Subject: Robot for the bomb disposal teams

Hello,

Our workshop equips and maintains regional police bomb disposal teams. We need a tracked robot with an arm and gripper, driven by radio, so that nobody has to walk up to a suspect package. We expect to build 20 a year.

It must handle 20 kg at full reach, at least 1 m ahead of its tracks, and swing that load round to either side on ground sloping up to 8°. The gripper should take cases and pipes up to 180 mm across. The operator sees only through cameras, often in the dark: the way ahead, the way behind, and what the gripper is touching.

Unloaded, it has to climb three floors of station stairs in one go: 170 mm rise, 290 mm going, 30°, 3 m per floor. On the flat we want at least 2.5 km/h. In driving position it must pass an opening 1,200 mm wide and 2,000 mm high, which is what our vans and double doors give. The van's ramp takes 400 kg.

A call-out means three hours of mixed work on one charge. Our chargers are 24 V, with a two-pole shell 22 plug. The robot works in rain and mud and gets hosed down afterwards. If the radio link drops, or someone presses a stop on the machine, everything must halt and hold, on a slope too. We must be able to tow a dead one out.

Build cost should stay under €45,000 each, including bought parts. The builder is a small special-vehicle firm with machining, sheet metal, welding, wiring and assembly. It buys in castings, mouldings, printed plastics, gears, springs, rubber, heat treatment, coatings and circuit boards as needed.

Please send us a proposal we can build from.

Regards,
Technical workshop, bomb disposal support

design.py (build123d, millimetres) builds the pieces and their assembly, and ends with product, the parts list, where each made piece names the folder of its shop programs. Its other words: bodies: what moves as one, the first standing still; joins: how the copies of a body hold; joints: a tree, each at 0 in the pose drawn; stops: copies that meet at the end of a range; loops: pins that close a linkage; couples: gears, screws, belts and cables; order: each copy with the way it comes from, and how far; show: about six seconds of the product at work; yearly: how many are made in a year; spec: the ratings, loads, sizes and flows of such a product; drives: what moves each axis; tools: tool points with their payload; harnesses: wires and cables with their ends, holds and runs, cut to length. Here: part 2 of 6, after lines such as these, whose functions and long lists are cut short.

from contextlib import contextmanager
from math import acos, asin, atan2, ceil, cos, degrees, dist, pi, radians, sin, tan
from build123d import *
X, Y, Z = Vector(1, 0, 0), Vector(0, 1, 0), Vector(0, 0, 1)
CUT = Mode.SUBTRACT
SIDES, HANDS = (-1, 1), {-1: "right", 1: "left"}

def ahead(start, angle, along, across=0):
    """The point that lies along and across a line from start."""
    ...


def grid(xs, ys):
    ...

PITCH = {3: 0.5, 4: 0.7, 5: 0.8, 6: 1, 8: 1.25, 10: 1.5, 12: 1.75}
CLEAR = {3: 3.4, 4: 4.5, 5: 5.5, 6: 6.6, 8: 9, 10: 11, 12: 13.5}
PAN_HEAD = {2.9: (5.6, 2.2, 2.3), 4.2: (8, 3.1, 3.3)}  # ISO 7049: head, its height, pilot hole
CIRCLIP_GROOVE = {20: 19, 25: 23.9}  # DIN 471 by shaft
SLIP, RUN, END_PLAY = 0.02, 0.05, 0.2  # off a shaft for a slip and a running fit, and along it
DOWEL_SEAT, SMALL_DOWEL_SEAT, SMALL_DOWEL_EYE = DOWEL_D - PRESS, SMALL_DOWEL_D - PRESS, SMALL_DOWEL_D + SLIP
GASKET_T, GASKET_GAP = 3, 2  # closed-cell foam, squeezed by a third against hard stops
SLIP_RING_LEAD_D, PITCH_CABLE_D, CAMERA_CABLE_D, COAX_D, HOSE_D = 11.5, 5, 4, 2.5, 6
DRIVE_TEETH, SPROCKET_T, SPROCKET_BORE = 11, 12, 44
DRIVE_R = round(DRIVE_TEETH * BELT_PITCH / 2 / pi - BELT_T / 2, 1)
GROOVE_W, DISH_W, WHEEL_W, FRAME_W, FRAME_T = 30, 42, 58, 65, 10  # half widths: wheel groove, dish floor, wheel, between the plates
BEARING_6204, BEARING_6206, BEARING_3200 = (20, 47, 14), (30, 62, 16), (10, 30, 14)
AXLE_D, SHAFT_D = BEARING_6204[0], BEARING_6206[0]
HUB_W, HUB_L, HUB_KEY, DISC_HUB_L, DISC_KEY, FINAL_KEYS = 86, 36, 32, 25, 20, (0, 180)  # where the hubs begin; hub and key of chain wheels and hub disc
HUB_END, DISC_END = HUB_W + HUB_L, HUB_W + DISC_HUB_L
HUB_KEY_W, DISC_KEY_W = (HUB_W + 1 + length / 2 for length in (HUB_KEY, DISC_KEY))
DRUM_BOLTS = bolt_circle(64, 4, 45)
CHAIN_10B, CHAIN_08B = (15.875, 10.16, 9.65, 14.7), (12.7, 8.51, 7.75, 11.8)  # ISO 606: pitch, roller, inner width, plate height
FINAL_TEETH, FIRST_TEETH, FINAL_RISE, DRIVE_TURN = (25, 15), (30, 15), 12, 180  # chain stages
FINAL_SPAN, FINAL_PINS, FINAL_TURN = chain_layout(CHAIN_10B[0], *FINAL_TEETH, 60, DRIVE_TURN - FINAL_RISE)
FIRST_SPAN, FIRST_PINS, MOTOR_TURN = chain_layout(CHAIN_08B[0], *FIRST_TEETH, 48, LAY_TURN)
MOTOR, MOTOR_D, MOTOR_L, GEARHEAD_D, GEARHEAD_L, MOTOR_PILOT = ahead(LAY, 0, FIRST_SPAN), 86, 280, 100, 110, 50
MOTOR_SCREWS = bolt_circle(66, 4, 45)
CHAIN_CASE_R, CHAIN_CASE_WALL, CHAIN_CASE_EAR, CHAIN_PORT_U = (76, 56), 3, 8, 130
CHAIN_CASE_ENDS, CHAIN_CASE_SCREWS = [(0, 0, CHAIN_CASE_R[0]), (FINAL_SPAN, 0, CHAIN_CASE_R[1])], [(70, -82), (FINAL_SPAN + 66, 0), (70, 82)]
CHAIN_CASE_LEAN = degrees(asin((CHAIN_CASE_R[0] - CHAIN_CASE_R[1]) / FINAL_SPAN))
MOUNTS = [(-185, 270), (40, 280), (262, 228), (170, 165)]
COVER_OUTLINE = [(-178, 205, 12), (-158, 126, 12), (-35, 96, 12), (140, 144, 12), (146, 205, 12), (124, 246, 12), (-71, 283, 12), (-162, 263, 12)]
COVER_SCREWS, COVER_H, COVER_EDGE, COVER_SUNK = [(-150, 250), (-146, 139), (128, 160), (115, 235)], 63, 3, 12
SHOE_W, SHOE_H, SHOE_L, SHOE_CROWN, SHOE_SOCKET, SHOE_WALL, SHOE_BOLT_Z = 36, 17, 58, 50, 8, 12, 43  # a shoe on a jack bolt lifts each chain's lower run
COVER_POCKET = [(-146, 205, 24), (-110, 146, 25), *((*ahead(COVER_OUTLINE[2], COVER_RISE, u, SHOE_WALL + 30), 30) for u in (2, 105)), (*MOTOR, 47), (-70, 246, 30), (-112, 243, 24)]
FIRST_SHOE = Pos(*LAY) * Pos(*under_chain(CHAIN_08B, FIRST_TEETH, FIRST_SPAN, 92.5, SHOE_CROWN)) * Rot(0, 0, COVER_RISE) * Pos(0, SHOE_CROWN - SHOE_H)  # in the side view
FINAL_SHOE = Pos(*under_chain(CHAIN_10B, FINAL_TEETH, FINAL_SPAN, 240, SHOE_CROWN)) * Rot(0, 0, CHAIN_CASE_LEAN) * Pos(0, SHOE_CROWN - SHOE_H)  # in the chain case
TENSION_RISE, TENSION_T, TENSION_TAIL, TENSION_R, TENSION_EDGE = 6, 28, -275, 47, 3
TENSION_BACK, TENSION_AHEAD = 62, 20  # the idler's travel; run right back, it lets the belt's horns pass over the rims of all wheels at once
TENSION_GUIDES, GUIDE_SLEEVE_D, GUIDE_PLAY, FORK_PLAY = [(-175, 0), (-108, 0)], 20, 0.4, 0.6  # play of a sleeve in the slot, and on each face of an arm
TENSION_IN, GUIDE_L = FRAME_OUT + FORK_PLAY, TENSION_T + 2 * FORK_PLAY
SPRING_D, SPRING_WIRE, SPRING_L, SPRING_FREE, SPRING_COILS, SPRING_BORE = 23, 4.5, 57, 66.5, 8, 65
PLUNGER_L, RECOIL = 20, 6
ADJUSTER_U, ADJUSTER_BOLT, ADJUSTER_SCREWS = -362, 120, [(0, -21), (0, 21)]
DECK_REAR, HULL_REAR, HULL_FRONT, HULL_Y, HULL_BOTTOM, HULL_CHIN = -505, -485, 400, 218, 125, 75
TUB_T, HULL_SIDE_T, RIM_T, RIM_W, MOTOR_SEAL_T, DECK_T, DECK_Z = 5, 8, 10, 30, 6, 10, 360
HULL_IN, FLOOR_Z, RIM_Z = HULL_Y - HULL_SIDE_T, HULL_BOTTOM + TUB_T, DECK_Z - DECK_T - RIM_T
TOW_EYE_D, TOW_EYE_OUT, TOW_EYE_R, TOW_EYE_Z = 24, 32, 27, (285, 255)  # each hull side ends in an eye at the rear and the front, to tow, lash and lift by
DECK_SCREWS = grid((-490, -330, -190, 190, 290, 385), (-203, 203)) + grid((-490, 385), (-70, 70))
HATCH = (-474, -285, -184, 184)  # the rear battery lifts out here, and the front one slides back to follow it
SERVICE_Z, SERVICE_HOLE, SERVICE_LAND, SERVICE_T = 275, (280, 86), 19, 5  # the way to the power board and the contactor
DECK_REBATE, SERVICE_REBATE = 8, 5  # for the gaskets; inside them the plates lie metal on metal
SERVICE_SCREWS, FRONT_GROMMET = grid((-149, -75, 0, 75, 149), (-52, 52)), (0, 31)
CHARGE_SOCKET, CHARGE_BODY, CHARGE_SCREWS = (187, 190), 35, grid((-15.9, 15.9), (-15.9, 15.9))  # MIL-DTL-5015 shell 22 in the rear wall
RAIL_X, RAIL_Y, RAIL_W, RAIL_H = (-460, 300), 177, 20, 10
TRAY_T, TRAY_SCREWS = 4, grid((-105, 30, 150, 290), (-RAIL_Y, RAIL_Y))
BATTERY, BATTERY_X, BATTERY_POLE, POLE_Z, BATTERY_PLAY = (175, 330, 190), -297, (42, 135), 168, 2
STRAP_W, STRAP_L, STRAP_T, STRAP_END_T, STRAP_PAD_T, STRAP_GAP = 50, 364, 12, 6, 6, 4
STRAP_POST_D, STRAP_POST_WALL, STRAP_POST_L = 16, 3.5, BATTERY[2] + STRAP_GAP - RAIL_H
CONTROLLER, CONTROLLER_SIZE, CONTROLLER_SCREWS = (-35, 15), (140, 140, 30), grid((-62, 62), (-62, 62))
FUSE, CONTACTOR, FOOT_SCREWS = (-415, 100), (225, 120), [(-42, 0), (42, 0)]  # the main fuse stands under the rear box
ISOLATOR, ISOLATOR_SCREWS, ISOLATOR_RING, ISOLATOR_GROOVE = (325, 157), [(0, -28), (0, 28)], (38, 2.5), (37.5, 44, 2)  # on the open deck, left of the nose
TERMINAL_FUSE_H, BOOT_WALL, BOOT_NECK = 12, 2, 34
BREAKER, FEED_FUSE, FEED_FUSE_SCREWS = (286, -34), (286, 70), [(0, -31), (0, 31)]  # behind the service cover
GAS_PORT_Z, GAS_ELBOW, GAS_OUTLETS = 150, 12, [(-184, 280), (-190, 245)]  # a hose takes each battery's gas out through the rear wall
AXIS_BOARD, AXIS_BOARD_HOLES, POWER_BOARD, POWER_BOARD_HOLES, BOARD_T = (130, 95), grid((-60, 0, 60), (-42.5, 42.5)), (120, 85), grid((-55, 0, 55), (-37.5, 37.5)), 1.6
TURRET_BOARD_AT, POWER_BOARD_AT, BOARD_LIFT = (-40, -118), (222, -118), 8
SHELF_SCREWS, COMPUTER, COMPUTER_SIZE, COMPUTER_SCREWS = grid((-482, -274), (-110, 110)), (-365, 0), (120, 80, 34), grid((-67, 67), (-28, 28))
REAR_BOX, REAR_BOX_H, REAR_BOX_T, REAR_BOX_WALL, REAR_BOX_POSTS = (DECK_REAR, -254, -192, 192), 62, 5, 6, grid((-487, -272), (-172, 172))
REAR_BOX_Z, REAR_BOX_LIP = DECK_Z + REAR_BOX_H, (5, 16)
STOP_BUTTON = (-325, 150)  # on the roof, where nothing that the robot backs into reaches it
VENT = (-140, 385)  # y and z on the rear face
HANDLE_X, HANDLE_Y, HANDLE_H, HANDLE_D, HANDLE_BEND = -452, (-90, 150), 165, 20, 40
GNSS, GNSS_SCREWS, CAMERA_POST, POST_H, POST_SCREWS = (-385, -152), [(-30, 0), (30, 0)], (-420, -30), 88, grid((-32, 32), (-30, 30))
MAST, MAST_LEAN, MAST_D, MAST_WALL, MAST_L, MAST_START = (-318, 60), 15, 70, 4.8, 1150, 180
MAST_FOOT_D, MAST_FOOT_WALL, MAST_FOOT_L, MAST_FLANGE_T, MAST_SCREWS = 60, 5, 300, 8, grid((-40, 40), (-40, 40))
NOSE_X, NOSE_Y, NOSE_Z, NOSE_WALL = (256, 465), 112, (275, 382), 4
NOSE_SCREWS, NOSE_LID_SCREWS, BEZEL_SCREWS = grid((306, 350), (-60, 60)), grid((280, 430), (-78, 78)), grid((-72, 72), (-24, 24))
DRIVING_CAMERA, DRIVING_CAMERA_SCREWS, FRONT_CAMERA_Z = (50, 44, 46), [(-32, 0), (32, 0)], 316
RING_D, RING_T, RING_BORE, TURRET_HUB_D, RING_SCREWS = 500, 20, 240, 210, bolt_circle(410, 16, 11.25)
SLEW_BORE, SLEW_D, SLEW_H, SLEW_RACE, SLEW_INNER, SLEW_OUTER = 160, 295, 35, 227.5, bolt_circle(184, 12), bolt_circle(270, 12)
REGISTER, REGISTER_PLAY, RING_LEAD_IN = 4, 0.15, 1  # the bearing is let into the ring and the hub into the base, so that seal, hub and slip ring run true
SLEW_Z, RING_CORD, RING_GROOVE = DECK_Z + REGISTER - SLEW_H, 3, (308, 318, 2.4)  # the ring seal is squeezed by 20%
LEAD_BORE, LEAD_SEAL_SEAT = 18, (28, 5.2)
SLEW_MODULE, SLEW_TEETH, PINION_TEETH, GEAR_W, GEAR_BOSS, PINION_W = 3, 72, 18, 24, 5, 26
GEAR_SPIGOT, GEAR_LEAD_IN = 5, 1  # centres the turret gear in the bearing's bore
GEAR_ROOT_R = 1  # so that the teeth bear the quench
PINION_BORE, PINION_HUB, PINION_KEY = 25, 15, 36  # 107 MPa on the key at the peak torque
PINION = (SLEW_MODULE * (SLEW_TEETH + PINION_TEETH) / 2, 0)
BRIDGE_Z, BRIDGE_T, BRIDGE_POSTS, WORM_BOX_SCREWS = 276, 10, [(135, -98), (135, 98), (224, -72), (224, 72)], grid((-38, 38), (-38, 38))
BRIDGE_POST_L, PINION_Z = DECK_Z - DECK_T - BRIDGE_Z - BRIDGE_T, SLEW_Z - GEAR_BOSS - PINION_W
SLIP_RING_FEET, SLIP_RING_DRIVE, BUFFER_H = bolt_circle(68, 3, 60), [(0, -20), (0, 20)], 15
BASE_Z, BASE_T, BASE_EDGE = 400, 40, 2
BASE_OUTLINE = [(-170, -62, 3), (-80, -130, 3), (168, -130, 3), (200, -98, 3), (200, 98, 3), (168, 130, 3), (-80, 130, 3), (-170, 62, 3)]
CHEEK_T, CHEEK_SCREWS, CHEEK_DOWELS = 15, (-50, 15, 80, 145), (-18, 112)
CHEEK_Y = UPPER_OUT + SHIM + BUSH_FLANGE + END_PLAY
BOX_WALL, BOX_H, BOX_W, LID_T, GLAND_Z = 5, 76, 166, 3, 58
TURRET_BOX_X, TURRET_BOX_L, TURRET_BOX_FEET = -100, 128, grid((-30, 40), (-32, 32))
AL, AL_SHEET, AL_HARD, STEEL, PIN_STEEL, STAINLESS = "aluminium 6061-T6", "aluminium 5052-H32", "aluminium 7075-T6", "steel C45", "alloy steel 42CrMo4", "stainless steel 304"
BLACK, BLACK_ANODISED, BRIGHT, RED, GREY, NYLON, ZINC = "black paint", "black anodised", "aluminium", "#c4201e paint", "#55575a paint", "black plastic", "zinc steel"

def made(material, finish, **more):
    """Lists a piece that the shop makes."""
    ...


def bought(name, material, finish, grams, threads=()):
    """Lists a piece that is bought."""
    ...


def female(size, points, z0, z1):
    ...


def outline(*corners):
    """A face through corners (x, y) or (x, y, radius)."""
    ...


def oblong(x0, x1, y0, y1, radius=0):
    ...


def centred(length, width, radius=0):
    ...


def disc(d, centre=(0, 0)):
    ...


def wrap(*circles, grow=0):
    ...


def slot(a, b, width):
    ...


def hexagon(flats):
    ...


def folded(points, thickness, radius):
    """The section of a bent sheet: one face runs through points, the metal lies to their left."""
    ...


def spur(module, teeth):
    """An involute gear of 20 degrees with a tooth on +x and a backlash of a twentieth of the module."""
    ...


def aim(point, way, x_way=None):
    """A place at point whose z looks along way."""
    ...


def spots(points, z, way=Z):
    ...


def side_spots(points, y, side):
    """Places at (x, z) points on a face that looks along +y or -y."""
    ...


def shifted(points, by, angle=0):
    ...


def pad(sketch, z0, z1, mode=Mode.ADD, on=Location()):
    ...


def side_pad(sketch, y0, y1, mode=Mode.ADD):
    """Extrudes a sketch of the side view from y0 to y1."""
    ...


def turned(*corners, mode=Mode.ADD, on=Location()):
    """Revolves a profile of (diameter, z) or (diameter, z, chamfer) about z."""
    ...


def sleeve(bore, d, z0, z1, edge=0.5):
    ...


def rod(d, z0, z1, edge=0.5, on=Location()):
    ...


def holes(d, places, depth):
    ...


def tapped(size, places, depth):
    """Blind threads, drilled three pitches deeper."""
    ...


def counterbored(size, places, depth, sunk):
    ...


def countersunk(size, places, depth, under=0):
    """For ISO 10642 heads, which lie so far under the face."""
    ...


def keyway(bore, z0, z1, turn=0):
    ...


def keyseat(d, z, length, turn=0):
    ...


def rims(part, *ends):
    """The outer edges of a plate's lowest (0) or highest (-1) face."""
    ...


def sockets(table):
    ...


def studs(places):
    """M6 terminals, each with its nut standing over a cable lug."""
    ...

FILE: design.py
@made(AL, BLACK_ANODISED)
def make_sprocket_drum():
    low = SPROCKET_T / 2
    with BuildPart() as drum:
        turned((SHAFT_D, 0.5, 0.5), (SPROCKET_BORE - RUN, 0.5, 0.8), (SPROCKET_BORE - RUN, low), (88, low, 1), (88, GROOVE_W), (2 * DRIVE_R, GROOVE_W, 2), (2 * DRIVE_R, WHEEL_W, 2), (174, WHEEL_W, 1), (174, DISH_W), (SHAFT_D, DISH_W, 0.5))
        holes(CLEAR[8], spots(DRUM_BOLTS, DISH_W), DISH_W)
        keyway(SHAFT_D, 0, DISH_W)
    return drum.part


@made(AL, BLACK_ANODISED)
def make_drum_spacer():
    with BuildPart() as spacer:
        sleeve(SHAFT_D + 0.5, 39, DISH_W, FRAME_W)
    return spacer.part


@made(STEEL, ZINC)
def make_hub_spacer():
    with BuildPart() as spacer:
        sleeve(SHAFT_D + 0.5, 39, FRAME_W + BEARING_6206[2], HUB_W)
    return spacer.part


@made(AL, BLACK_ANODISED)
def make_hub_disc():
    """The dished wheel outside the sprocket, which keeps the belt on in a turn."""
    with BuildPart() as hub:
        turned((SHAFT_D, HUB_W, 0.5), (64, HUB_W, 1), (64, 103), (220, 103, 4), (220, 128, 7), (160, 128), (126, DISC_END), (SHAFT_D, DISC_END, 0.5))
        keyway(SHAFT_D, HUB_W, DISC_END)
    return hub.part


@made(AL, BLACK_ANODISED)
def make_hub_cap():
    with BuildPart() as cap:
        turned((CLEAR[10], 0), (70, 0, 0.5), (70, 18, 8), (18, 18), (18, 8), (CLEAR[10], 8))
    return cap.part


def chain_wheel(chain, teeth, bore, hub, keys=(0,)):
    """The hub begins on z = 0 and the teeth stand at its far end; a gap and the keyway lie on +x."""
    pitch, roller, inner, _ = chain
    radius, seat = pitch / 2 / sin(pi / teeth), 0.505 * roller + 0.05
    apex = (radius - seat / sin(radians(32)), 0)
    gap = outline((*apex, seat), ahead(apex, -32, 1.7 * roller), ahead(apex, 32, 1.7 * roller))
    with BuildPart() as wheel:
        pad(disc(2 * radius + 0.6 * roller), HUB_L - 0.9 * inner, HUB_L)
        pad([Rot(0, 0, k * 360 / teeth) * gap for k in range(teeth)], 0, HUB_L, CUT)
        pad(disc(hub), 0, HUB_L)
        holes(bore, spots([(0, 0)], HUB_L), HUB_L)
        for turn in keys:
            keyway(bore, 0, HUB_L, turn)
    return wheel.part


@bought("sprocket 08B-1, 15 teeth, bore 20 with keyway", "steel", "blackened steel", 370)
def make_motor_chain_wheel():
    return chain_wheel(CHAIN_08B, FIRST_TEETH[1], 20, 45)


@bought("sprocket 08B-1, 30 teeth, bore 30 with keyway", "steel", "blackened steel", 1100)
def make_large_lay_wheel():
    return chain_wheel(CHAIN_08B, FIRST_TEETH[0], SHAFT_D, 62)


@bought("sprocket 10B-1, 15 teeth, bore 30 with keyway", "steel", "blackened steel", 610)
def make_small_lay_wheel():
    return chain_wheel(CHAIN_10B, FINAL_TEETH[1], SHAFT_D, 56)


@bought("sprocket 10B-1, 25 teeth, bore 30 with two keyways", "steel", "blackened steel", 1250)
def make_final_chain_wheel():
    return chain_wheel(CHAIN_10B, FINAL_TEETH[0], SHAFT_D, 62, FINAL_KEYS)


def roller_chain(chain, pins):
    _, roller, inner, height = chain
    plates = [slot(a, b, height - 0.8 * (k % 2)) for k, (a, b) in enumerate(zip(pins, pins[1:] + pins[:1]))]
    with BuildPart() as loop:
        pad([disc(roller, pin) for pin in pins], -inner / 2, inner / 2)
        for layer in (0, 1):  # inner and outer links
            for side in SIDES:
                pad(plates[layer::2], *sorted(side * (inner / 2 + 1.6 * k) for k in (layer, layer + 1)))
    return loop.part


@bought("roller chain 08B-1, simplex, 48 pitches", "steel", "grey steel", 430)
def make_first_chain():
    return roller_chain(CHAIN_08B, FIRST_PINS)


@bought("roller chain 10B-1, simplex, 60 pitches", "steel", "grey steel", 880)
def make_final_chain():
    return roller_chain(CHAIN_10B, FINAL_PINS)


TRACTION = "brushless planetary gear motor 24 V 750 W 37 A, 3200 rpm, 12 to 1, 25 N m, 42 N m for 5 minutes, with encoder, spring brake, freewheel lever and lip seal"


@bought(TRACTION, "steel and aluminium", BRIGHT, 3400, female(8, MOTOR_SCREWS, 0, -18))
def make_traction_gearhead():
    """A quarter turn of its lever parts the output from motor and brake, so that a dead robot can be towed."""
    lever = aim((GEARHEAD_D / 2, 0, -24), X)
    with BuildPart() as head:
        turned((0, -GEARHEAD_L), (GEARHEAD_D, -GEARHEAD_L, 3), (GEARHEAD_D, 0, 2), (MOTOR_PILOT - RUN, 0), (MOTOR_PILOT - RUN, 6, 0.5), (25.1, 6), (25.1, -40), (0, -40))
        holes(8, spots(MOTOR_SCREWS, 0), 18)
        turned((0, -4), (22, -4), (22, 8, 1), (10, 8), (10, 28), (0, 28), on=lever)
        pad(centred(10, 36, 3), 28, 44, on=lever)
    return head.part


@bought(TRACTION, "steel and copper", BLACK, 4800)
def make_traction_motor():
    with BuildPart() as motor:
        rod(MOTOR_D, -MOTOR_L, -GEARHEAD_L, 2)
    return motor.part


@bought(TRACTION, "steel", "steel", 290, female(6, [(0, 0)], HUB_END - FRAME_W - 0.5, HUB_END - FRAME_W - 18))
def make_traction_shaft():
    shoulder, end = HUB_W - FRAME_W, HUB_END - FRAME_W - 0.5
    with BuildPart() as shaft:
        turned((0, -39.9), (25, -39.9), (25, shoulder), (20 - SLIP, shoulder), (20 - SLIP, end, 0.5), (6, end), (6, end - 17.5), (0, end - 17.5))
        keyseat(20, HUB_KEY_W - FRAME_W, HUB_KEY)
    return shaft.part


@made("acetal (POM)", NYLON)
def make_chain_shoe():
    """Its bolt is run in until the upper run lifts by 2% of its span, and locked. Going ahead, it bears on the slack run."""
    with BuildPart() as shoe:
        pad(disc(2 * SHOE_CROWN, (0, SHOE_H - SHOE_CROWN)) & oblong(-SHOE_W / 2, SHOE_W / 2, 0, 2 * SHOE_H, 2), 0.5, 0.5 + SHOE_L)
        holes(10.2, [aim((0, 0, SHOE_BOLT_Z), -Y)], SHOE_SOCKET)
    return shoe.part


def shoe_thread(shoe):
    holes(10, [shoe * aim((0, 0, SHOE_BOLT_Z), Y)], SHOE_WALL)


def drive_cover(side):
    """Drawn in the side view; it stands on z = 0 and its closed face looks outboard."""
    with BuildPart() as cover:
        pad(outline(*COVER_OUTLINE), 0, COVER_H)
        chamfer(rims(cover, -1), COVER_EDGE)
        pad(wrap(*COVER_POCKET), 0, COVER_H - 4, CUT)
        shoe_thread(FIRST_SHOE)
        counterbored(5, spots(COVER_SCREWS, COVER_H), COVER_H, COVER_SUNK)
        if side > 0:
            mirror(about=Plane.XY, mode=Mode.REPLACE)
    return cover.part


@made(AL, BLACK)
def make_right_drive_cover():
    return drive_cover(-1)


@made(AL, BLACK)
def make_left_drive_cover():
    return drive_cover(1)


CHAIN_PORT = Rot(0, 0, -CHAIN_CASE_LEAN) * aim((CHAIN_PORT_U, CHAIN_CASE_R[0] + CHAIN_CASE_WALL, SHOE_BOLT_Z), Y)


def chain_case(side):
    """Shuts the final chain in against the inner track plate; its origin is the sprocket's axis. The chain is oiled, and its slack felt, through the port on top."""
    (large, small), (lower, front, upper) = CHAIN_CASE_ENDS, [(*p, 5) for p in CHAIN_CASE_SCREWS]
    with BuildPart() as case:
        pad(wrap(*CHAIN_CASE_ENDS, grow=CHAIN_CASE_WALL), 0, COVER_H)
        pad(outline((-46, 20), (-24, -SHOE_WALL, 10), (24, -SHOE_WALL, 10), (46, 20)), 0, COVER_H, on=FINAL_SHOE)
        fillet([case.edges().filter_by(Axis.Z).sort_by_distance((FINAL_SHOE * Pos(end * 36, 5)).position)[0] for end in SIDES], 11)
        pad([wrap(large, lower, (150, 0, 64), upper, grow=CHAIN_CASE_WALL), wrap(small, front, grow=CHAIN_CASE_WALL)], 0, CHAIN_CASE_EAR)
        pad(wrap(*CHAIN_CASE_ENDS), 0, COVER_H - CHAIN_CASE_WALL, CUT)
        pad(oblong(-SHOE_W / 2 - 11, SHOE_W / 2 + 11, 0, 40, 11), 0, COVER_H - CHAIN_CASE_WALL, CUT, FINAL_SHOE)
        shoe_thread(FINAL_SHOE)
        holes(16, [CHAIN_PORT], CHAIN_CASE_WALL)
        holes(CLEAR[5], spots(CHAIN_CASE_SCREWS, CHAIN_CASE_EAR), CHAIN_CASE_EAR)
        if side < 0:
            mirror(about=Plane.XY, mode=Mode.REPLACE)
    return case.part


@made(AL, BLACK)
def make_right_chain_case():
    return chain_case(-1)


@made(AL, BLACK)
def make_left_chain_case():
    return chain_case(1)


@bought("blanking grommet for a 16 mm hole in a 3 mm wall", "rubber NBR", "black rubber", 2)
def make_port_plug():
    with BuildPart() as plug:
        turned((0, 2), (20, 2, 1), (20, 0), (16, 0), (16, -3), (18, -3), (18, -5, 1), (12, -5), (12, 0), (0, 0))
    return plug.part


@made(AL, RED)
def make_tensioner_arm():
    """Slides on two sleeves in its long slot."""
    (rear, _), (front, _) = TENSION_GUIDES
    with BuildPart() as arm:
        pad(outline((TENSION_TAIL, -27, 8), (-136, -27, 30), (-92, -TENSION_R, 40), (TENSION_R, -TENSION_R, 44), (TENSION_R, TENSION_R, 44),
                    (-225, TENSION_R, 20), (TENSION_TAIL, 28, 8)), 0, TENSION_T)
        chamfer(rims(arm, 0, -1), TENSION_EDGE)
        holes(AXLE_D, spots([(0, 0)], TENSION_T), TENSION_T)
        pad(slot((rear - TENSION_AHEAD, 0), (front + TENSION_BACK, 0), GUIDE_SLEEVE_D + GUIDE_PLAY), 0, TENSION_T, CUT)
        holes(SPRING_D + 1, [aim((TENSION_TAIL, 0, TENSION_T / 2), -X)], SPRING_BORE)
    return arm.part


@made(STAINLESS, "stainless steel")
def make_guide_sleeve():
    with BuildPart() as guide:  # its screw is tight on the sleeve and leaves the arm free
        sleeve(10.2, GUIDE_SLEEVE_D, 0, GUIDE_L, 0.3)
    return guide.part


@made("spring steel", "blackened steel")
def make_tensioner_spring():
    with BuildPart() as spring:
        pad(disc(SPRING_D) - disc(SPRING_D - 2 * SPRING_WIRE), 0, SPRING_L)  # 780 N as fitted, 1,280 N at full recoil; the coils are drawn as a ring
    return spring.part


@made(STAINLESS, "stainless steel")
def make_tensioner_plunger():
    """The belt is rightly tensioned when the collar stands off the arm by the recoil; the collar stops the arm before the belt can jump a tooth."""
    d, collar = SPRING_D + 0.6, SPRING_BORE - SPRING_L + RECOIL
    with BuildPart() as plunger:
        turned((0, 0), (d, 0, 0.5), (d, collar), (TENSION_T - 1, collar), (TENSION_T - 1, PLUNGER_L, 0.5), (0, PLUNGER_L))
    return plunger.part


@made(AL, BLACK_ANODISED, threads=[{"male": False, "d": 12, "pitch": PITCH[12], "from": [-12, 0, GUIDE_L / 2], "to": [12, 0, GUIDE_L / 2]}])
def make_adjuster_block():
    with BuildPart() as block:
        pad(centred(24, 64, 4), 0, GUIDE_L)
        holes(CLEAR[8], spots(ADJUSTER_SCREWS, GUIDE_L), GUIDE_L)
        holes(12, [aim((12, 0, GUIDE_L / 2), X)], 24)
    return block.part


# ================================================================ Hull
HULL_SECTION = [(HULL_REAR, RIM_Z), (HULL_REAR, HULL_BOTTOM), (HULL_FRONT - HULL_CHIN, HULL_BOTTOM), (HULL_FRONT, HULL_BOTTOM + HULL_CHIN), (HULL_FRONT, RIM_Z)]
TUB_BEND = 8
SERVICE_FACE, CHARGE_FACE = aim((HULL_FRONT, 0, SERVICE_Z), X), aim((HULL_REAR, *CHARGE_SOCKET), -X)
GAS_OUTLET_PLACES = [aim((HULL_REAR, *outlet), -X) for outlet in GAS_OUTLETS]
FOAM = "foam", "black rubber"  # closed-cell EPDM


def hull_plan(inset=0, radius=3):
    return oblong(DECK_REAR + inset, HULL_FRONT - inset, inset - HULL_Y, HULL_Y - inset, radius)


@made(AL_SHEET, BLACK)
def make_hull_tub():
    with BuildPart() as tub:
        side_pad(folded(HULL_SECTION, TUB_T, TUB_BEND), -HULL_IN, HULL_IN)
        pad(centred(*SERVICE_HOLE, 12), -TUB_T, 0, CUT, SERVICE_FACE)
        holes(5, [SERVICE_FACE * p for p in spots(SERVICE_SCREWS, 0)], TUB_T)
        holes(CHARGE_BODY + 1, [CHARGE_FACE], TUB_T)
        holes(3, [CHARGE_FACE * p for p in spots(CHARGE_SCREWS, 0)], TUB_T)
        holes(16.5, GAS_OUTLET_PLACES, TUB_T)
    return tub.part


def service_plan(inset=0):
    return centred(*(size + 2 * (SERVICE_LAND - inset) for size in SERVICE_HOLE), 10 - inset)


@made(AL_SHEET, BLACK)
def make_service_cover():
    with BuildPart() as cover:
        pad(service_plan(), GASKET_GAP, SERVICE_T)
        pad(service_plan(SERVICE_REBATE), 0, GASKET_GAP)
        countersunk(5, spots(SERVICE_SCREWS, SERVICE_T), SERVICE_T)
        holes(16, spots([FRONT_GROMMET], SERVICE_T), SERVICE_T)
    return cover.part


@made(*FOAM)
def make_service_gasket():
    with BuildPart() as gasket:
        pad(service_plan() - service_plan(SERVICE_REBATE - 0.5), 0, GASKET_T)
    return gasket.part


@bought("two-pole charging socket, shell 22, IP67, with flange seal, cap and leads", "aluminium and brass", BLACK_ANODISED, 110)
def make_charging_socket():
    with BuildPart() as socket:
        pad(centred(41.3, 41.3, 4), 0, 3)
        rod(CHARGE_BODY, -22, 20, 1)
        holes(CLEAR[3], spots(CHARGE_SCREWS, 3), 3)
    return socket.part


@bought("bulkhead hose fitting M16 x 1.5 for 6 mm hose, with seal and flame arrester", "PP", NYLON, 8, [{"male": True, "d": 16, "pitch": 1.5, "from": [0, 0, 0], "to": [0, 0, -14]}])
def make_gas_outlet():
    with BuildPart() as outlet:
        turned((4, -14), (16, -14, 0.5), (16, 0), (18, 0), (18, 10, 2), (4, 10))
        pad(hexagon(20) - disc(12), 0, 4)
    return outlet.part


@made(AL_SHEET, BLACK)
def make_hull_side():
    ends = list(zip((HULL_REAR, HULL_FRONT), TOW_EYE_Z, SIDES))
    reach, r = TOW_EYE_OUT + TOW_EYE_R, TOW_EYE_R
    rear, front = ([(x, z - way * (r + 9), 8), (x + way * reach, z - way * r, r), (x + way * reach, z + way * r, r), (x, z + way * (r + 9), 8)] for x, z, way in ends)
    with BuildPart() as side:
        pad(outline(HULL_SECTION[0], *rear, *((*p, TUB_BEND + TUB_T) for p in HULL_SECTION[1:-1]), *front, HULL_SECTION[-1]), 0, HULL_SIDE_T)
        holes(TOW_EYE_D, spots([(x + way * TOW_EYE_OUT, z) for x, z, way in ends], HULL_SIDE_T), HULL_SIDE_T)
        holes(MOTOR_D + 4, spots([MOTOR], HULL_SIDE_T), HULL_SIDE_T)
        holes(CLEAR[12], spots(MOUNTS, HULL_SIDE_T), HULL_SIDE_T)
    return side.part


@made(AL_SHEET, BLACK)
def make_hull_rim():
    with BuildPart() as rim:
        pad(hull_plan() - hull_plan(RIM_W, 10), 0, RIM_T)
        holes(8, spots(DECK_SCREWS, RIM_T), RIM_T)
        holes(CLEAR[10], spots([p for p in RING_SCREWS if abs(p[1]) > HULL_Y - RIM_W], RIM_T), RIM_T)  # room for the tips of the turret ring's screws
    return rim.part


@made(AL, BLACK)
def make_floor_rail():
    with BuildPart() as rail:
        pad(oblong(*RAIL_X, -RAIL_W / 2, RAIL_W / 2), 0, RAIL_H)
        holes(8, spots([(BATTERY_X, 0)], RAIL_H), RAIL_H)
        holes(6, spots([(x, 0) for x, _ in TRAY_SCREWS[::2]], RAIL_H), RAIL_H)
    return rail.part


@made("rubber EPDM", "black rubber")
def make_motor_seal():
    with BuildPart() as seal:
        pad(disc(MOTOR_D + 20) - disc(MOTOR_D - 2.5), 0, MOTOR_SEAL_T)  # 11% of its section tight on the motor
    return seal.part


@made(*FOAM)
def make_deck_gasket():
    with BuildPart() as gasket:
        pad(hull_plan() - hull_plan(DECK_REBATE - 0.5), 0, GASKET_T)
    return gasket.part


@made(AL, BLACK)
def make_deck():
    with BuildPart() as deck:
        pad(hull_plan() - oblong(*HATCH, 10) - disc(SLEW_D + 1), 0, DECK_T)
        pad(hull_plan(-1) - hull_plan(DECK_REBATE), 0, GASKET_GAP, CUT)
        countersunk(8, spots(DECK_SCREWS, DECK_T), DECK_T)
        holes(8, spots(RING_SCREWS + BRIDGE_POSTS, DECK_T), DECK_T)
        holes(6, spots(REAR_BOX_POSTS + NOSE_SCREWS, DECK_T), DECK_T)
        holes(4, spots(SHELF_SCREWS, DECK_T), DECK_T)
        holes(33, spots([ISOLATOR], DECK_T), DECK_T)
        holes(CLEAR[5], spots(shifted(ISOLATOR_SCREWS, ISOLATOR, 90), DECK_T), DECK_T)
    return deck.part


BATTERY_POLES = [(BATTERY_POLE[0], side * BATTERY_POLE[1]) for side in SIDES]  # minus, plus
BATTERY_STUDS, FUSE_STUDS, CONTACTOR_STUDS = spots(BATTERY_POLES, POLE_Z), spots([(-24, 0), (24, 0)], 22), spots([(-15, 0), (15, 0)], 58)
ISOLATOR_STUDS = spots([(-15, 0), (15, 16), (15, -16)], -38, -Z)  # line, and load twice
FEED_FUSE_STUDS = spots([(0, 15), (0, -15)], 20)  # in, out
CONTROLLER_STUDS = spots([(10, -52), (10, 52), (-30, 52)], CONTROLLER_SIZE[2] + 4)  # minus onward, plus and minus in
PHASE_STUDS = {side: spots([(42, side * y) for y in (12, 34, 56)], CONTROLLER_SIZE[2] + 4) for side in SIDES}
CONTROLLER_SOCKETS = {"control": ("Micro-Fit 2x3", Pos(-25, -45, CONTROLLER_SIZE[2])),
                      **{side: ("Micro-Fit 2x4", aim((CONTROLLER_SIZE[0] / 2 - 15, side * 47, 14), X)) for side in SIDES}}
COMPUTER_SOCKETS = {use: (plug, aim((x, side * (COMPUTER_SIZE[1] / 2 + 5 * (plug == "SMA")), 17), Y * side)) for use, plug, x, side in (
    ("bus", "Micro-Fit 2x5", 42, -1), ("Front camera", "Micro-Fit 2x2", 17, -1), ("Rear camera", "Micro-Fit 2x2", -35, 1), ("Position aerial", "SMA", -40, -1), ("Radio aerial", "SMA", 25, 1))}


@bought("lead gel battery 12 V 85 Ah, M6 terminals, two folding handles, central degassing with elbow and plug", "lead and ABS", "dark grey plastic", 26500, female(6, BATTERY_POLES[1:], POLE_Z, POLE_Z - 10))
def make_battery():
    length, width, height = BATTERY
    with BuildPart() as battery:
        pad(centred(length, width, 6), 0, height)
        pad([oblong(-length, length, *sorted((side * 100, side * width))) for side in SIDES], POLE_Z - 4, height, CUT)
        studs(BATTERY_STUDS[:1])
        pad(disc(16, BATTERY_POLES[1]), POLE_Z - 5, POLE_Z)
        holes(6, BATTERY_STUDS[1:], 10)
        for end in (Location(), Rot(0, 0, 180)):
            pad(oblong(-60, 60, 15, 94, 8), height - 14, height, CUT, end)
            pad(oblong(-58, 58, 35, 94, 8) - oblong(-49, 49, 49, 100, 4), height - 14, height - 2, on=end)  # a handle, folded flat
            pad(Pos(0, width / 2) * centred(GAS_ELBOW, 2 * GAS_ELBOW, 2), GAS_PORT_Z - GAS_ELBOW / 2, GAS_PORT_Z + GAS_ELBOW / 2, on=end)
    return battery.part


TERMINAL_FUSE_STUDS = spots([(0, 0)], TERMINAL_FUSE_H)


@bought("battery terminal fuse 125 A 58 V, breaks 10 kA, with M6 stud and insulating nut", "ceramic and copper", GREY, 30, [{"male": True, "d": 6, "pitch": PITCH[6], "from": [0, 0, 0], "to": [0, 0, -8]}])
def make_terminal_fuse():
    with BuildPart() as fuse:
        pad(centred(20, 20, 3), 0, TERMINAL_FUSE_H - 1)
        rod(6, -8, 1)
        studs(TERMINAL_FUSE_STUDS)
    return fuse.part

def pole_boot(skirt):
    """Pushed onto the terminal's nut; its neck covers the lug, which lies on z = 0 along x."""
    with BuildPart() as boot:
        rod(27 + 2 * BOOT_WALL, -skirt, 11 + BOOT_WALL, 2)
        pad(oblong(0, BOOT_NECK, -8 - BOOT_WALL, 8 + BOOT_WALL), -3.5, 9 + BOOT_WALL)
        turned((0, -skirt), (27, -skirt), (27, 4), (11.2, 4), (11.2, 11), (0, 11), mode=CUT)
        pad(oblong(7, BOOT_NECK, -8, 8), -3.5, 9, CUT)
    return boot.part


@bought("insulating boot for an M6 battery terminal", "rubber EPDM", "black rubber", 10)
def make_minus_boot():
    return pole_boot(3.5)


@bought("insulating boot for a battery terminal fuse", "rubber EPDM", "red plastic", 13)
def make_plus_boot():
    return pole_boot(3.5 + TERMINAL_FUSE_H)


@made(*FOAM)
def make_battery_buffer():
    with BuildPart() as strip:  # takes up the play between the batteries and the rails or the tray
        pad(oblong(-160, 160, 0, RAIL_H + TRAY_T), 0, GASKET_T)
    return strip.part


@made(*FOAM)
def make_strap_pad():
    with BuildPart() as cushion:
        pad(centred(STRAP_W, 190, 4), 0, STRAP_PAD_T)
    return cushion.part


@made("phenolic laminate", "#6b4226 plastic")
def make_battery_strap():
    """It doesn't conduct, and its forked ends let it lift straight out through the hatch."""
    with BuildPart() as strap:
        pad(centred(STRAP_W, STRAP_L, 6), 0, STRAP_END_T)
        pad(centred(STRAP_W, 2 * RAIL_Y - 24), STRAP_END_T, STRAP_T)
        pad([slot((0, side * RAIL_Y), (0, side * STRAP_L), CLEAR[8]) for side in SIDES], 0, STRAP_END_T, CUT)
    return strap.part


@made(AL, BRIGHT)
def make_strap_post():
    with BuildPart() as post:
        pad(disc(STRAP_POST_D) - disc(STRAP_POST_D - 2 * STRAP_POST_WALL), 0, STRAP_POST_L)
    return post.part


@made(AL_SHEET, BRIGHT)
def make_power_tray():
    with BuildPart() as tray:
        pad(oblong(BATTERY_X + BATTERY[0] + BATTERY_PLAY, RAIL_X[1], -186, 186, 8) - oblong(55, 160, -110, 110, 15), 0, TRAY_T)
        holes(CLEAR[6], spots(TRAY_SCREWS, TRAY_T), TRAY_T)
        holes(4, spots(shifted(CONTROLLER_SCREWS, CONTROLLER) + shifted(FOOT_SCREWS, CONTACTOR) + shifted(FEED_FUSE_SCREWS, BREAKER) + shifted(FEED_FUSE_SCREWS, FEED_FUSE), TRAY_T), TRAY_T)
        holes(3, spots(shifted(AXIS_BOARD_HOLES, TURRET_BOARD_AT) + shifted(POWER_BOARD_HOLES, POWER_BOARD_AT), TRAY_T), TRAY_T)
    return tray.part


@made(AL_SHEET, BRIGHT)
def make_computer_shelf():
    with BuildPart() as shelf:
        pad(oblong(-490, -266, -120, 120, 6), 0, TRAY_T)
        holes(CLEAR[4], spots(SHELF_SCREWS, TRAY_T), TRAY_T)
        holes(4, spots(shifted(COMPUTER_SCREWS, COMPUTER) + shifted(FOOT_SCREWS, FUSE), TRAY_T), TRAY_T)
    return shelf.part


def bare_board(size, screws):
    with BuildPart() as board:
        pad(centred(*size), 0, BOARD_T)
        holes(3.2, spots(screws, BOARD_T), BOARD_T)
    return board.part


@made("FR4", "green")
def make_axis_board():
    return bare_board(AXIS_BOARD, AXIS_BOARD_HOLES)


@made("FR4", "green")
def make_power_board():
    return bare_board(POWER_BOARD, POWER_BOARD_HOLES)


@bought("two-channel brushless motor controller 24 V, 2 x 80 A, 2 x 120 A peak, M6 terminals, CAN, safe torque off, two brake outputs", "aluminium", BLACK_ANODISED, 800)
def make_traction_controller():
    length, width, height = CONTROLLER_SIZE
    with BuildPart() as controller:
        pad(centred(length, width, 4), 0, 4)
        pad(centred(length - 30, width - 6, 5), 4, height)
        holes(CLEAR[4], spots(CONTROLLER_SCREWS, 4), 4)
        studs(CONTROLLER_STUDS + PHASE_STUDS[-1] + PHASE_STUDS[1])
        sockets(CONTROLLER_SOCKETS)
    return controller.part


@bought("bolt-down fuse 100 A 32 V in its holder, M6 terminals", "PA6 and copper", NYLON, 90)
def make_main_fuse():
    with BuildPart() as fuse:
        pad(centred(98, 26, 4), 0, 4)
        pad(centred(70, 26, 3), 4, 20)
        pad(centred(20, 16, 2), 20, 28)
        holes(CLEAR[4], spots(FOOT_SCREWS, 4), 4)
        studs(FUSE_STUDS)
    return fuse.part


def feed_guard():
    with BuildPart() as guard:
        pad(centred(22, 74, 4), 0, 4)
        pad(centred(22, 50, 3), 4, 18)
        pad(centred(12, 10, 2), 18, 24)
        holes(CLEAR[4], spots(FEED_FUSE_SCREWS, 4), 4)
        studs(FEED_FUSE_STUDS)
    return guard.part


@bought("bolt-down fuse 30 A 32 V in its holder, M6 terminals", "PA6 and copper", NYLON, 55)
def make_feed_fuse():
    return feed_guard()


@bought("thermal circuit breaker 40 A 30 V, resets when its supply is taken off (SAE J553 type II), M6 terminals", "PA6 and copper", NYLON, 55)
def make_arm_breaker():
    return feed_guard()


@bought("sealed dc contactor 150 A, coil 24 V 0.25 A, M6 terminals", "PBT and copper", NYLON, 380)
def make_contactor():
    with BuildPart() as contactor:
        pad(wrap((-42, 0, 8), (0, -1, 28), (42, 0, 8), (0, 1, 28)), 0, 4)
        rod(54, 3, 56, 1)
        holes(CLEAR[4], spots(FOOT_SCREWS, 4), 4)
        studs(CONTACTOR_STUDS)
    return contactor.part


@bought("battery isolator switch 48 V 150 A, IP67, M6 terminals", "PA6 and copper", NYLON, 190, female(5, ISOLATOR_SCREWS, 0, -12))
def make_isolator():
    with BuildPart() as switch:
        pad(centred(56, 68, 6), -36, 0)
        pad(disc(ISOLATOR_GROOVE[1]) - disc(ISOLATOR_GROOVE[0]), -ISOLATOR_GROOVE[2], 0, CUT)
        rod(32, -2, 24, 1)
        pad(centred(30, 8, 3), 24, 46)
        holes(5, spots(ISOLATOR_SCREWS, 0), 12)
        studs(ISOLATOR_STUDS)
    return switch.part


@bought("ORING {}x{}".format(*ISOLATOR_RING), "rubber EPDM", "black rubber", 0.8)
def make_isolator_seal():
    bore, cord = ISOLATOR_RING
    with BuildPart() as seal:  # squeezed by 20%
        Torus((bore + cord) / 2, cord / 2)
    return seal.part


@bought("vehicle computer 9 to 36 V 25 W with CAN, short-proof 24 V watchdog output, three-channel video encoder, GNSS, inertial tilt sensor and encrypted radio", "aluminium", GREY, 520)
def make_computer():
    length, width, height = COMPUTER_SIZE
    with BuildPart() as computer:
        pad(centred(length + 26, width, 4), 0, 4)
        pad(centred(length, width, 3), 4, height)
        pad([Pos(x, 0) * centred(5, width) for x in range(-50, 51, 10)], height - 5, height, CUT)
        holes(CLEAR[4], spots(COMPUTER_SCREWS, 4), 4)
        sockets(COMPUTER_SOCKETS)
    return computer.part


def rear_box_plan(inset=0):
    x0, x1, y0, y1 = REAR_BOX
    return oblong(x0 + inset, x1 - inset, y0 + inset, y1 - inset, 18 - inset)


@made(*FOAM)
def make_rear_box_gasket():
    with BuildPart() as gasket:
        pad(rear_box_plan() - rear_box_plan(REAR_BOX_WALL), 0, GASKET_T)
    return gasket.part


@made(AL, BLACK)
def make_rear_box():
    x0, t, top = REAR_BOX[0], REAR_BOX_T, REAR_BOX_H
    with BuildPart() as box:
        pad(rear_box_plan(), GASKET_GAP, top)
        pad(rear_box_plan(-REAR_BOX_LIP[0]), top - REAR_BOX_LIP[1], top)
        chamfer(rims(box, -1), COVER_EDGE)
        pad(rear_box_plan(REAR_BOX_WALL), 0, top - t, CUT)
        holes(CLEAR[6], spots(REAR_BOX_POSTS + shifted(MAST_SCREWS, MAST), top), t)
        holes(CLEAR[8], spots([(HANDLE_X, y) for y in HANDLE_Y], top), t)
        holes(CLEAR[4], spots(shifted(POST_SCREWS, CAMERA_POST) + shifted(GNSS_SCREWS, GNSS), top), t)
        holes(16, spots([MAST, CAMERA_POST, GNSS], top), t)
        holes(22.5, spots([STOP_BUTTON], top), t)  # IEC 60947-5-1
        holes(16.5, [aim((x0, VENT[0], VENT[1] - DECK_Z), -X)], REAR_BOX_WALL)
    return box.part


@made(AL, BRIGHT)
def make_rear_box_post():
    with BuildPart() as post:
        sleeve(7, 15, 0, REAR_BOX_H - REAR_BOX_T)  # the stop for the gasket
    return post.part


STOP = "emergency stop button 22 mm, twist release, 2 NC, 24 V 3 A"


@bought(STOP, "PA6", "red plastic", 45, [{"male": True, "d": 22, "pitch": 1, "from": [0, 0, 0], "to": [0, 0, -40]}])
def make_stop_button():
    with BuildPart() as button:
        turned((0, -40), (22, -40), (22, 0), (30, 0), (30, 8), (22, 8), (22, 16), (40, 16), (40, 28, 5), (0, 28))
    return button.part


@bought("panel nut M22 x 1", "PA6", NYLON, 3, [{"male": False, "d": 22, "pitch": 1, "from": [0, 0, 0], "to": [0, 0, 6]}])
def make_stop_button_nut():
    with BuildPart() as nut:
        pad(hexagon(27) - disc(22), 0, 6)
    return nut.part


@bought("membrane vent M16 x 1.5, IP67", "PA6", NYLON, 4, [{"male": True, "d": 16, "pitch": 1.5, "from": [0, 0, 0], "to": [0, 0, -12]}])
def make_vent():
    with BuildPart() as vent:  # evens out the pressure in the hull
        turned((10, -12), (16, -12), (16, 0), (18, 0), (18, 8, 2), (0, 8), (0, 4), (10, 4))
        pad(hexagon(20) - disc(12), 0, 4)
    return vent.part


@made("aluminium 6061-T4", BLACK)
def make_handle():
    """A hand hold, and the rear camera's guard; the robot is towed and lifted by the hull's eyes."""
    span = HANDLE_Y[1] - HANDLE_Y[0]
    with BuildPart() as handle:
        with BuildLine(Plane.YZ) as path:
            FilletPolyline((0, 0), (0, HANDLE_H), (span, HANDLE_H), (span, 0), radius=HANDLE_BEND)
        sweep(disc(HANDLE_D), path.line)
        tapped(8, spots([(0, 0), (0, span)], 0, -Z), 20)
    return handle.part


@bought("GNSS aerial in a flat housing, with base seal and coax", "ASA", NYLON, 140, female(4, GNSS_SCREWS, 0, 8))
def make_position_aerial():
    with BuildPart() as aerial:
        pad(centred(84, 62, 8), 0, 16)
        pad(centred(90, 70, 8), 16, 50)
        chamfer(rims(aerial, -1), 4)
        holes(4, spots(GNSS_SCREWS, 0, -Z), 8)
    return aerial.part


@bought("driving camera 12 V 3 W with ring lamp, IP67, with its cable", "aluminium and glass", BLACK, 160, female(4, DRIVING_CAMERA_SCREWS, 0, -6))
def make_driving_camera():
    width, height, depth = DRIVING_CAMERA
    with BuildPart() as camera:
        pad(centred(width, height, 4), 4 - depth, 4)
        pad(slot(*DRIVING_CAMERA_SCREWS, 12), -6, 0)
        turned((0, 2.5), (14, 2), (16, 0), (34, 0), (38, 4), (0, 4), mode=CUT)
        holes(4, spots(DRIVING_CAMERA_SCREWS, 0), 6)
    return camera.part


REAR_CAMERA = aim((-45, 0, POST_H + 28), -X, -Y)


@made("PA12", NYLON)
def make_camera_post():
    width, height, depth = DRIVING_CAMERA
    with BuildPart() as post:
        pad(centred(90, 84, 8), 0, 72)
        chamfer(rims(post, -1), 6)
        pad(Pos(16, 0) * centred(44, 44, 10), 72, POST_H)
        pad(centred(84, 56, 8), -84, 0, on=REAR_CAMERA)
        pad(centred(width + 1, height + 1, 4), -79, 0, CUT, REAR_CAMERA)
        holes(CLEAR[4], [REAR_CAMERA * p for p in spots(DRIVING_CAMERA_SCREWS, 0)], 6)
        holes(8, [REAR_CAMERA * p for p in spots(DRIVING_CAMERA_SCREWS, -6)], 78)
        pad(centred(78, 44, 8), 0, 62, CUT)
        pad(disc(30, (18, 0)), 62, POST_H + 10, CUT)
        holes(PAN_HEAD[4.2][2], spots(POST_SCREWS, 0, -Z), 15)
    return post.part


# ---------------------------------------------------------------- Mast
@made(AL, BLACK)
def make_mast_flange():
    with BuildPart() as flange:
        pad(centred(100, 100, 10) - disc(36), 0, MAST_FLANGE_T)
        holes(CLEAR[6], spots(MAST_SCREWS, MAST_FLANGE_T), MAST_FLANGE_T)
    return flange.part


MAST_LOCKS = [(0, MAST_START + 25), (0, MAST_FOOT_L - 10)]


def both_sides(points, half):
    return [place for side in SIDES for place in side_spots(points, side * half, side)]


@made(AL, BLACK)
def make_mast_foot():
    with BuildPart() as foot:
        pad(disc(MAST_FOOT_D) - disc(MAST_FOOT_D - 2 * MAST_FOOT_WALL), -20, MAST_FOOT_L)
        split(bisect_by=Plane(Rot(0, MAST_LEAN, 0)))
        holes(5, both_sides(MAST_LOCKS, MAST_FOOT_D / 2), 8)
    return foot.part


@made("PVC", "white plastic")
def make_mast_tube():
    with BuildPart() as tube:
        pad(disc(MAST_D) - disc(MAST_D - 2 * MAST_WALL), MAST_START, MAST_START + MAST_L)
        holes(CLEAR[5], both_sides(MAST_LOCKS, MAST_D / 2), 8)
    return tube.part


@made("PVC", "white plastic")
def make_mast_cap():
    plug = MAST_D - 2 * MAST_WALL - 0.2
    with BuildPart() as cap:
        turned((0, -14), (plug, -14, 1), (plug, 0), (MAST_D, 0), (MAST_D, 6, 1.5), (0, 6))
    return cap.part


@made("acetal (POM)", "white plastic")
def make_aerial_seat():
    plug = MAST_FOOT_D - 2 * MAST_FOOT_WALL - 0.4
    with BuildPart() as seat:
        turned((12.5, 0), (34, 0), (34, -20), (plug, -20, 1), (plug, 0), (MAST_FOOT_D - 1, 0), (MAST_FOOT_D - 1, 6, 1), (12.5, 6))
        holes(CLEAR[5], both_sides([(0, MAST_LOCKS[1][1] - MAST_FOOT_L)], plug / 2), 10)
    return seat.part


@bought("elevated-feed dipole aerial 2.4 GHz 3 dBi, beam 60 degrees high, stud mount, with its coax", "glass fibre and copper", "white plastic", 380, [{"male": True, "d": 12, "pitch": 1.75, "from": [0, 0, 0], "to": [0, 0, -20]}])
def make_radio_aerial():
    with BuildPart() as aerial:  # its wide beam takes in the horizon though the mast leans
        turned((0, -20), (12, -20), (12, 0), (30, 0), (30, 60, 3), (20, 60), (20, 960, 4), (0, 960))
    return aerial.part


# ---------------------------------------------------------------- Nose
NOSE_FACE = aim((NOSE_X[1], 0, FRONT_CAMERA_Z), X)


@made("PA12", NYLON)
def make_nose():
    (x0, x1), (z0, z1), wall = NOSE_X, NOSE_Z, NOSE_WALL
    plan = lambda rear, inset: outline((rear, inset - NOSE_Y), (x1 - 18 - inset / 2, inset - NOSE_Y), (x1 - inset, 18 + inset / 2 - NOSE_Y),
                                       (x1 - inset, NOSE_Y - 18 - inset / 2), (x1 - 18 - inset / 2, NOSE_Y - inset), (rear, NOSE_Y - inset))
    with BuildPart() as nose:
        pad(plan(x0, 0), z0, z1)
        chamfer(rims(nose, -1), 12)
        pad(oblong(x0, HULL_FRONT + SERVICE_T + 1, -NOSE_Y, NOSE_Y), z0, DECK_Z, CUT)
        pad(plan(HULL_FRONT, wall), z0 + wall, DECK_Z + wall + 2, CUT)
        pad(oblong(288, 422, -80, 80, 12), DECK_Z + wall, z1, CUT)
        pad([disc(10, p) for p in BEZEL_SCREWS], -14, -1, on=NOSE_FACE)
        pad(centred(84, 50, 5), -wall, 0, CUT, NOSE_FACE)
        holes(PAN_HEAD[4.2][2], [NOSE_FACE * p for p in spots(BEZEL_SCREWS, 0)] + spots(NOSE_LID_SCREWS, z1), 12)
        holes(CLEAR[6], spots(NOSE_SCREWS, DECK_Z + wall), wall)
    return nose.part


@made(AL_SHEET, GREY)
def make_nose_lid():
    with BuildPart() as lid:
        pad(oblong(270, 440, -90, 90, 8), 0, LID_T)
        holes(CLEAR[4], spots(NOSE_LID_SCREWS, LID_T), LID_T)
    return lid.part


@made(AL_SHEET, GREY)
def make_nose_bezel():
    with BuildPart() as bezel:
        pad(centred(166, 70, 4) - centred(DRIVING_CAMERA[0] + 1, DRIVING_CAMERA[1] + 1, 4), 0, LID_T)
        holes(CLEAR[4], spots(BEZEL_SCREWS + DRIVING_CAMERA_SCREWS, LID_T), LID_T)
    return bezel.part


# ================================================================ Turret
@made(AL, BRIGHT)
def make_turret_ring():
    with BuildPart() as ring:
        pad(disc(RING_D) - disc(RING_BORE), 0, RING_T)
        chamfer(ring.faces().sort_by(Axis.Z)[-1].inner_wires()[0].edges(), RING_LEAD_IN)
        pad(disc(SLEW_D + REGISTER_PLAY), 0, REGISTER, CUT)
        holes(CLEAR[8], spots(RING_SCREWS, RING_T), RING_T)
        holes(10, spots(SLEW_OUTER, RING_T), RING_T)
        pad(disc(RING_GROOVE[1]) - disc(RING_GROOVE[0]), 0, RING_GROOVE[2], CUT)
        pad(disc(RING_D - 14) - disc(RING_D - 66), 0, RING_T - 6, CUT)  # saves weight
    return ring.part


@bought("square-section rubber ring 310 x 3", "rubber NBR", "black rubber", 9)
def make_ring_seal():
    mean = sum(RING_GROOVE[:2]) / 2
    with BuildPart() as seal:
        pad(disc(mean + RING_CORD) - disc(mean - RING_CORD), -RING_CORD / 2, RING_CORD / 2)
    return seal.part


@made("rubber EPDM", "black rubber")
def make_lead_seal():
    with BuildPart() as seal:  # squeezed by 13% between the turret's base and the floor of its box
        pad(disc(LEAD_SEAL_SEAT[0]) - disc(SLIP_RING_LEAD_D), 0, MOTOR_SEAL_T)
    return seal.part


@bought("radial shaft seal 210 x 240 x 15", "rubber NBR", "black rubber", 190)
def make_turret_seal():
    lip, d = TURRET_HUB_D - 0.6, RING_BORE + 0.3
    with BuildPart() as seal:
        turned((lip, 4), (lip + 6, 1), (lip + 10, 3), (lip + 10, 12), (d - 6, 12), (d - 6, 0), (d, 0, 0.8), (d, 15), (lip + 2, 15), (lip + 3, 9))
    return seal.part


SLEW = "bolted crossed roller bearing 160 x 295 x 35, static 173 kN"


@bought(SLEW, "bearing steel", "ground steel", 6546)
def make_slewing_outer_ring():
    with BuildPart() as ring:
        sleeve(SLEW_RACE + 0.1, SLEW_D, 0, SLEW_H, 1.5)
        holes(11, spots(SLEW_OUTER, 0, -Z), SLEW_H)
        holes(17.5, spots(SLEW_OUTER, 0, -Z), 10.8)
    return ring.part


@bought(SLEW, "bearing steel", "ground steel", 4854, female(10, SLEW_INNER, SLEW_H, 0))
def make_slewing_inner_ring():
    with BuildPart() as ring:
        sleeve(SLEW_BORE, SLEW_RACE - 0.1, 0, SLEW_H, 1.5)
        holes(10, spots(SLEW_INNER, SLEW_H), SLEW_H)
    return ring.part


@made(STEEL, "blackened steel")
def make_turret_gear():
    """Its teeth are hardened to 50 HRC, like the pinion's."""
    top, root = GEAR_W + GEAR_BOSS, SLEW_MODULE * (SLEW_TEETH / 2 - 1.25)
    with BuildPart() as gear:
        pad(spur(SLEW_MODULE, SLEW_TEETH) - disc(144), 0, GEAR_W)
        fillet([edge for edge in gear.edges().filter_by(Axis.Z) if abs(dist(tuple(edge.center())[:2], (0, 0)) - root) < 0.01], GEAR_ROOT_R)
        turned((144, GEAR_W), (206, GEAR_W), (204, GEAR_W + 1), (204, top), (SLEW_BORE - RUN, top), (SLEW_BORE - RUN, top + GEAR_SPIGOT, GEAR_LEAD_IN), (144, top + GEAR_SPIGOT))
        holes(CLEAR[10], spots(SLEW_INNER[::2], top), top)
    return gear.part


@made(PIN_STEEL, "blackened steel")
def make_turret_pinion():
    with BuildPart() as pinion:
        pad(spur(SLEW_MODULE, PINION_TEETH), 0, PINION_W)
        pad(disc(44), -PINION_HUB, 0)
        pad(disc(PINION_BORE), -PINION_HUB, PINION_W, CUT)
        keyway(PINION_BORE, -PINION_HUB, PINION_W)
    return pinion.part


@made(AL, BRIGHT)
def make_turret_bridge():
    """Carries the turret's motor and the slip ring under the deck."""
    with BuildPart() as bridge:
        pad(outline((-46, -40, 15), (135, -118, 20), (242, -84, 15), (242, 84, 15), (135, 118, 20), (-46, 40, 15)), 0, BRIDGE_T)
        holes(MOTOR_PILOT, spots([PINION], BRIDGE_T), BRIDGE_T)
        holes(36, spots([(0, 0)], BRIDGE_T), BRIDGE_T)
        holes(CLEAR[8], spots(BRIDGE_POSTS + shifted(WORM_BOX_SCREWS, PINION), BRIDGE_T), BRIDGE_T)
        holes(CLEAR[4], spots(SLIP_RING_FEET, BRIDGE_T), BRIDGE_T)
    return bridge.part


@made(AL, BRIGHT)
def make_bridge_post():
    with BuildPart() as post:
        sleeve(CLEAR[8], 24, 0, BRIDGE_POST_L)
    return post.part


TURRET_DRIVE = "worm gear motor 24 V 150 W, 450 to 1, 6.4 rpm, 80 N m, with multi-turn absolute SSI encoder and spring brake"


@bought(TURRET_DRIVE, "aluminium and steel", GREY, 4600, female(8, WORM_BOX_SCREWS, 0, -18))
def make_turret_motor():
    with BuildPart() as motor:
        pad(centred(100, 100, 10), -76, 0)
        pad(disc(MOTOR_PILOT - RUN), 0, 6)
        rod(68, 45, 190, 3, aim((0, 22, -38), X))
        holes(30.1, spots([(0, 0)], 6), 46)
        holes(8, spots(WORM_BOX_SCREWS, 0), 18)
    return motor.part


@bought(TURRET_DRIVE, "steel", "steel", 290)
def make_turret_motor_shaft():
    shoulder, groove = PINION_Z - PINION_HUB - BRIDGE_Z, PINION_Z + PINION_W - BRIDGE_Z
    d, root = PINION_BORE - SLIP, CIRCLIP_GROOVE[PINION_BORE]
    with BuildPart() as shaft:
        turned((0, -39.9), (30, -39.9), (30, shoulder), (d, shoulder), (d, groove), (root, groove), (root, groove + 1.3), (d, groove + 1.3), (d, groove + 3.5, 0.5), (0, groove + 3.5))
        keyseat(PINION_BORE, (shoulder + groove) / 2, PINION_KEY)
    return shaft.part


SLIP_RING = "capsule slip ring, 10 x 10 A and 8 signal ways, with its leads"
SLIP_RING_L = BASE_Z + REGISTER - BRIDGE_Z - BRIDGE_T - BUFFER_H
BUFFER = "anti-vibration bobbin 15 x 15 with an M4 stud and an M4 tapped hole"  # on three of them the slip ring's stator follows its rotor


@bought(BUFFER, "steel", ZINC, 2.3, female(4, [(0, 0)], 0, 4))
def make_buffer_foot():
    with BuildPart() as foot:
        turned((4, 0), (14.4, 0), (14.4, 1.5), (6.2, 1.5), (6.2, 5), (0, 5), (0, 4), (4, 4))
    return foot.part


@bought(BUFFER, "rubber NR", "black rubber", 2.4)
def make_buffer_rubber():
    with BuildPart() as rubber:
        turned((6.2, 1.5), (15, 1.5), (15, BUFFER_H - 1.5), (0, BUFFER_H - 1.5), (0, 5), (6.2, 5))
    return rubber.part


@bought(BUFFER, "steel", ZINC, 2.9, [{"male": True, "d": 4, "pitch": PITCH[4], "from": [0, 0, BUFFER_H], "to": [0, 0, BUFFER_H + 10]}])
def make_buffer_stud():
    with BuildPart() as stud:
        turned((0, BUFFER_H - 1.5), (14.4, BUFFER_H - 1.5), (14.4, BUFFER_H), (4, BUFFER_H), (4, BUFFER_H + 10, 0.5), (0, BUFFER_H + 10))
    return stud.part


@bought(SLIP_RING, "aluminium", BLACK_ANODISED, 380, female(4, SLIP_RING_FEET, 0, 8))
def make_slip_ring_stator():
    with BuildPart() as stator:
        turned((0, 0), (78, 0), (78, 8), (56, 8), (56, 90, 1), (30.1, 90), (30.1, 20), (0, 20))
        holes(4, spots(SLIP_RING_FEET, 8), 8)
    return stator.part


@bought(SLIP_RING, "aluminium", BRIGHT, 190, female(4, SLIP_RING_DRIVE, SLIP_RING_L, SLIP_RING_L - 10))
def make_slip_ring_rotor():
    with BuildPart() as rotor:
        turned((0, 20.1), (30, 20.1), (30, SLIP_RING_L - 10), (50, SLIP_RING_L - 10), (50, SLIP_RING_L), (0, SLIP_RING_L))
        holes(4, spots(SLIP_RING_DRIVE, SLIP_RING_L), 10)
    return rotor.part


@made(AL, BRIGHT)
def make_turret_hub():
    height = BASE_Z - DECK_Z
    with BuildPart() as hub:
        turned((146, -5, 0.5), (SLEW_BORE - RUN, -5, 1), (SLEW_BORE - RUN, 0), (TURRET_HUB_D, 0, 1), (TURRET_HUB_D, height, 1), (146, height, 0.5))
        holes(CLEAR[10], spots(SLEW_INNER, height), height)
    return hub.part


def cheek_feet(xs):
    return grid(xs, (-CHEEK_Y - CHEEK_T / 2, CHEEK_Y + CHEEK_T / 2))


@made(AL, BRIGHT)
def make_turret_base():
    with BuildPart() as base:
        pad(outline(*BASE_OUTLINE), 0, BASE_T)
        chamfer(rims(base, -1), BASE_EDGE)
        counterbored(10, spots(SLEW_INNER, BASE_T), BASE_T, 11)
        counterbored(4, spots(SLIP_RING_DRIVE, BASE_T), BASE_T, 18)
        counterbored(8, spots(cheek_feet(CHEEK_SCREWS), 0, -Z), BASE_T, 10)
        holes(DOWEL_SEAT, spots(cheek_feet(CHEEK_DOWELS), BASE_T), 12)
        holes(LEAD_BORE, spots([(0, 0)], BASE_T), BASE_T)
        holes(LEAD_SEAL_SEAT[0], spots([(0, 0)], BASE_T), LEAD_SEAL_SEAT[1])
        pad(disc(TURRET_HUB_D + REGISTER_PLAY), 0, REGISTER, CUT)
        pad(oblong(122, 186, -88, 88, 12), 0, 28, CUT)  # saves weight
        tapped(5, spots(shifted(TURRET_BOX_FEET, (TURRET_BOX_X, 0)), BASE_T), 12)
    return base.part
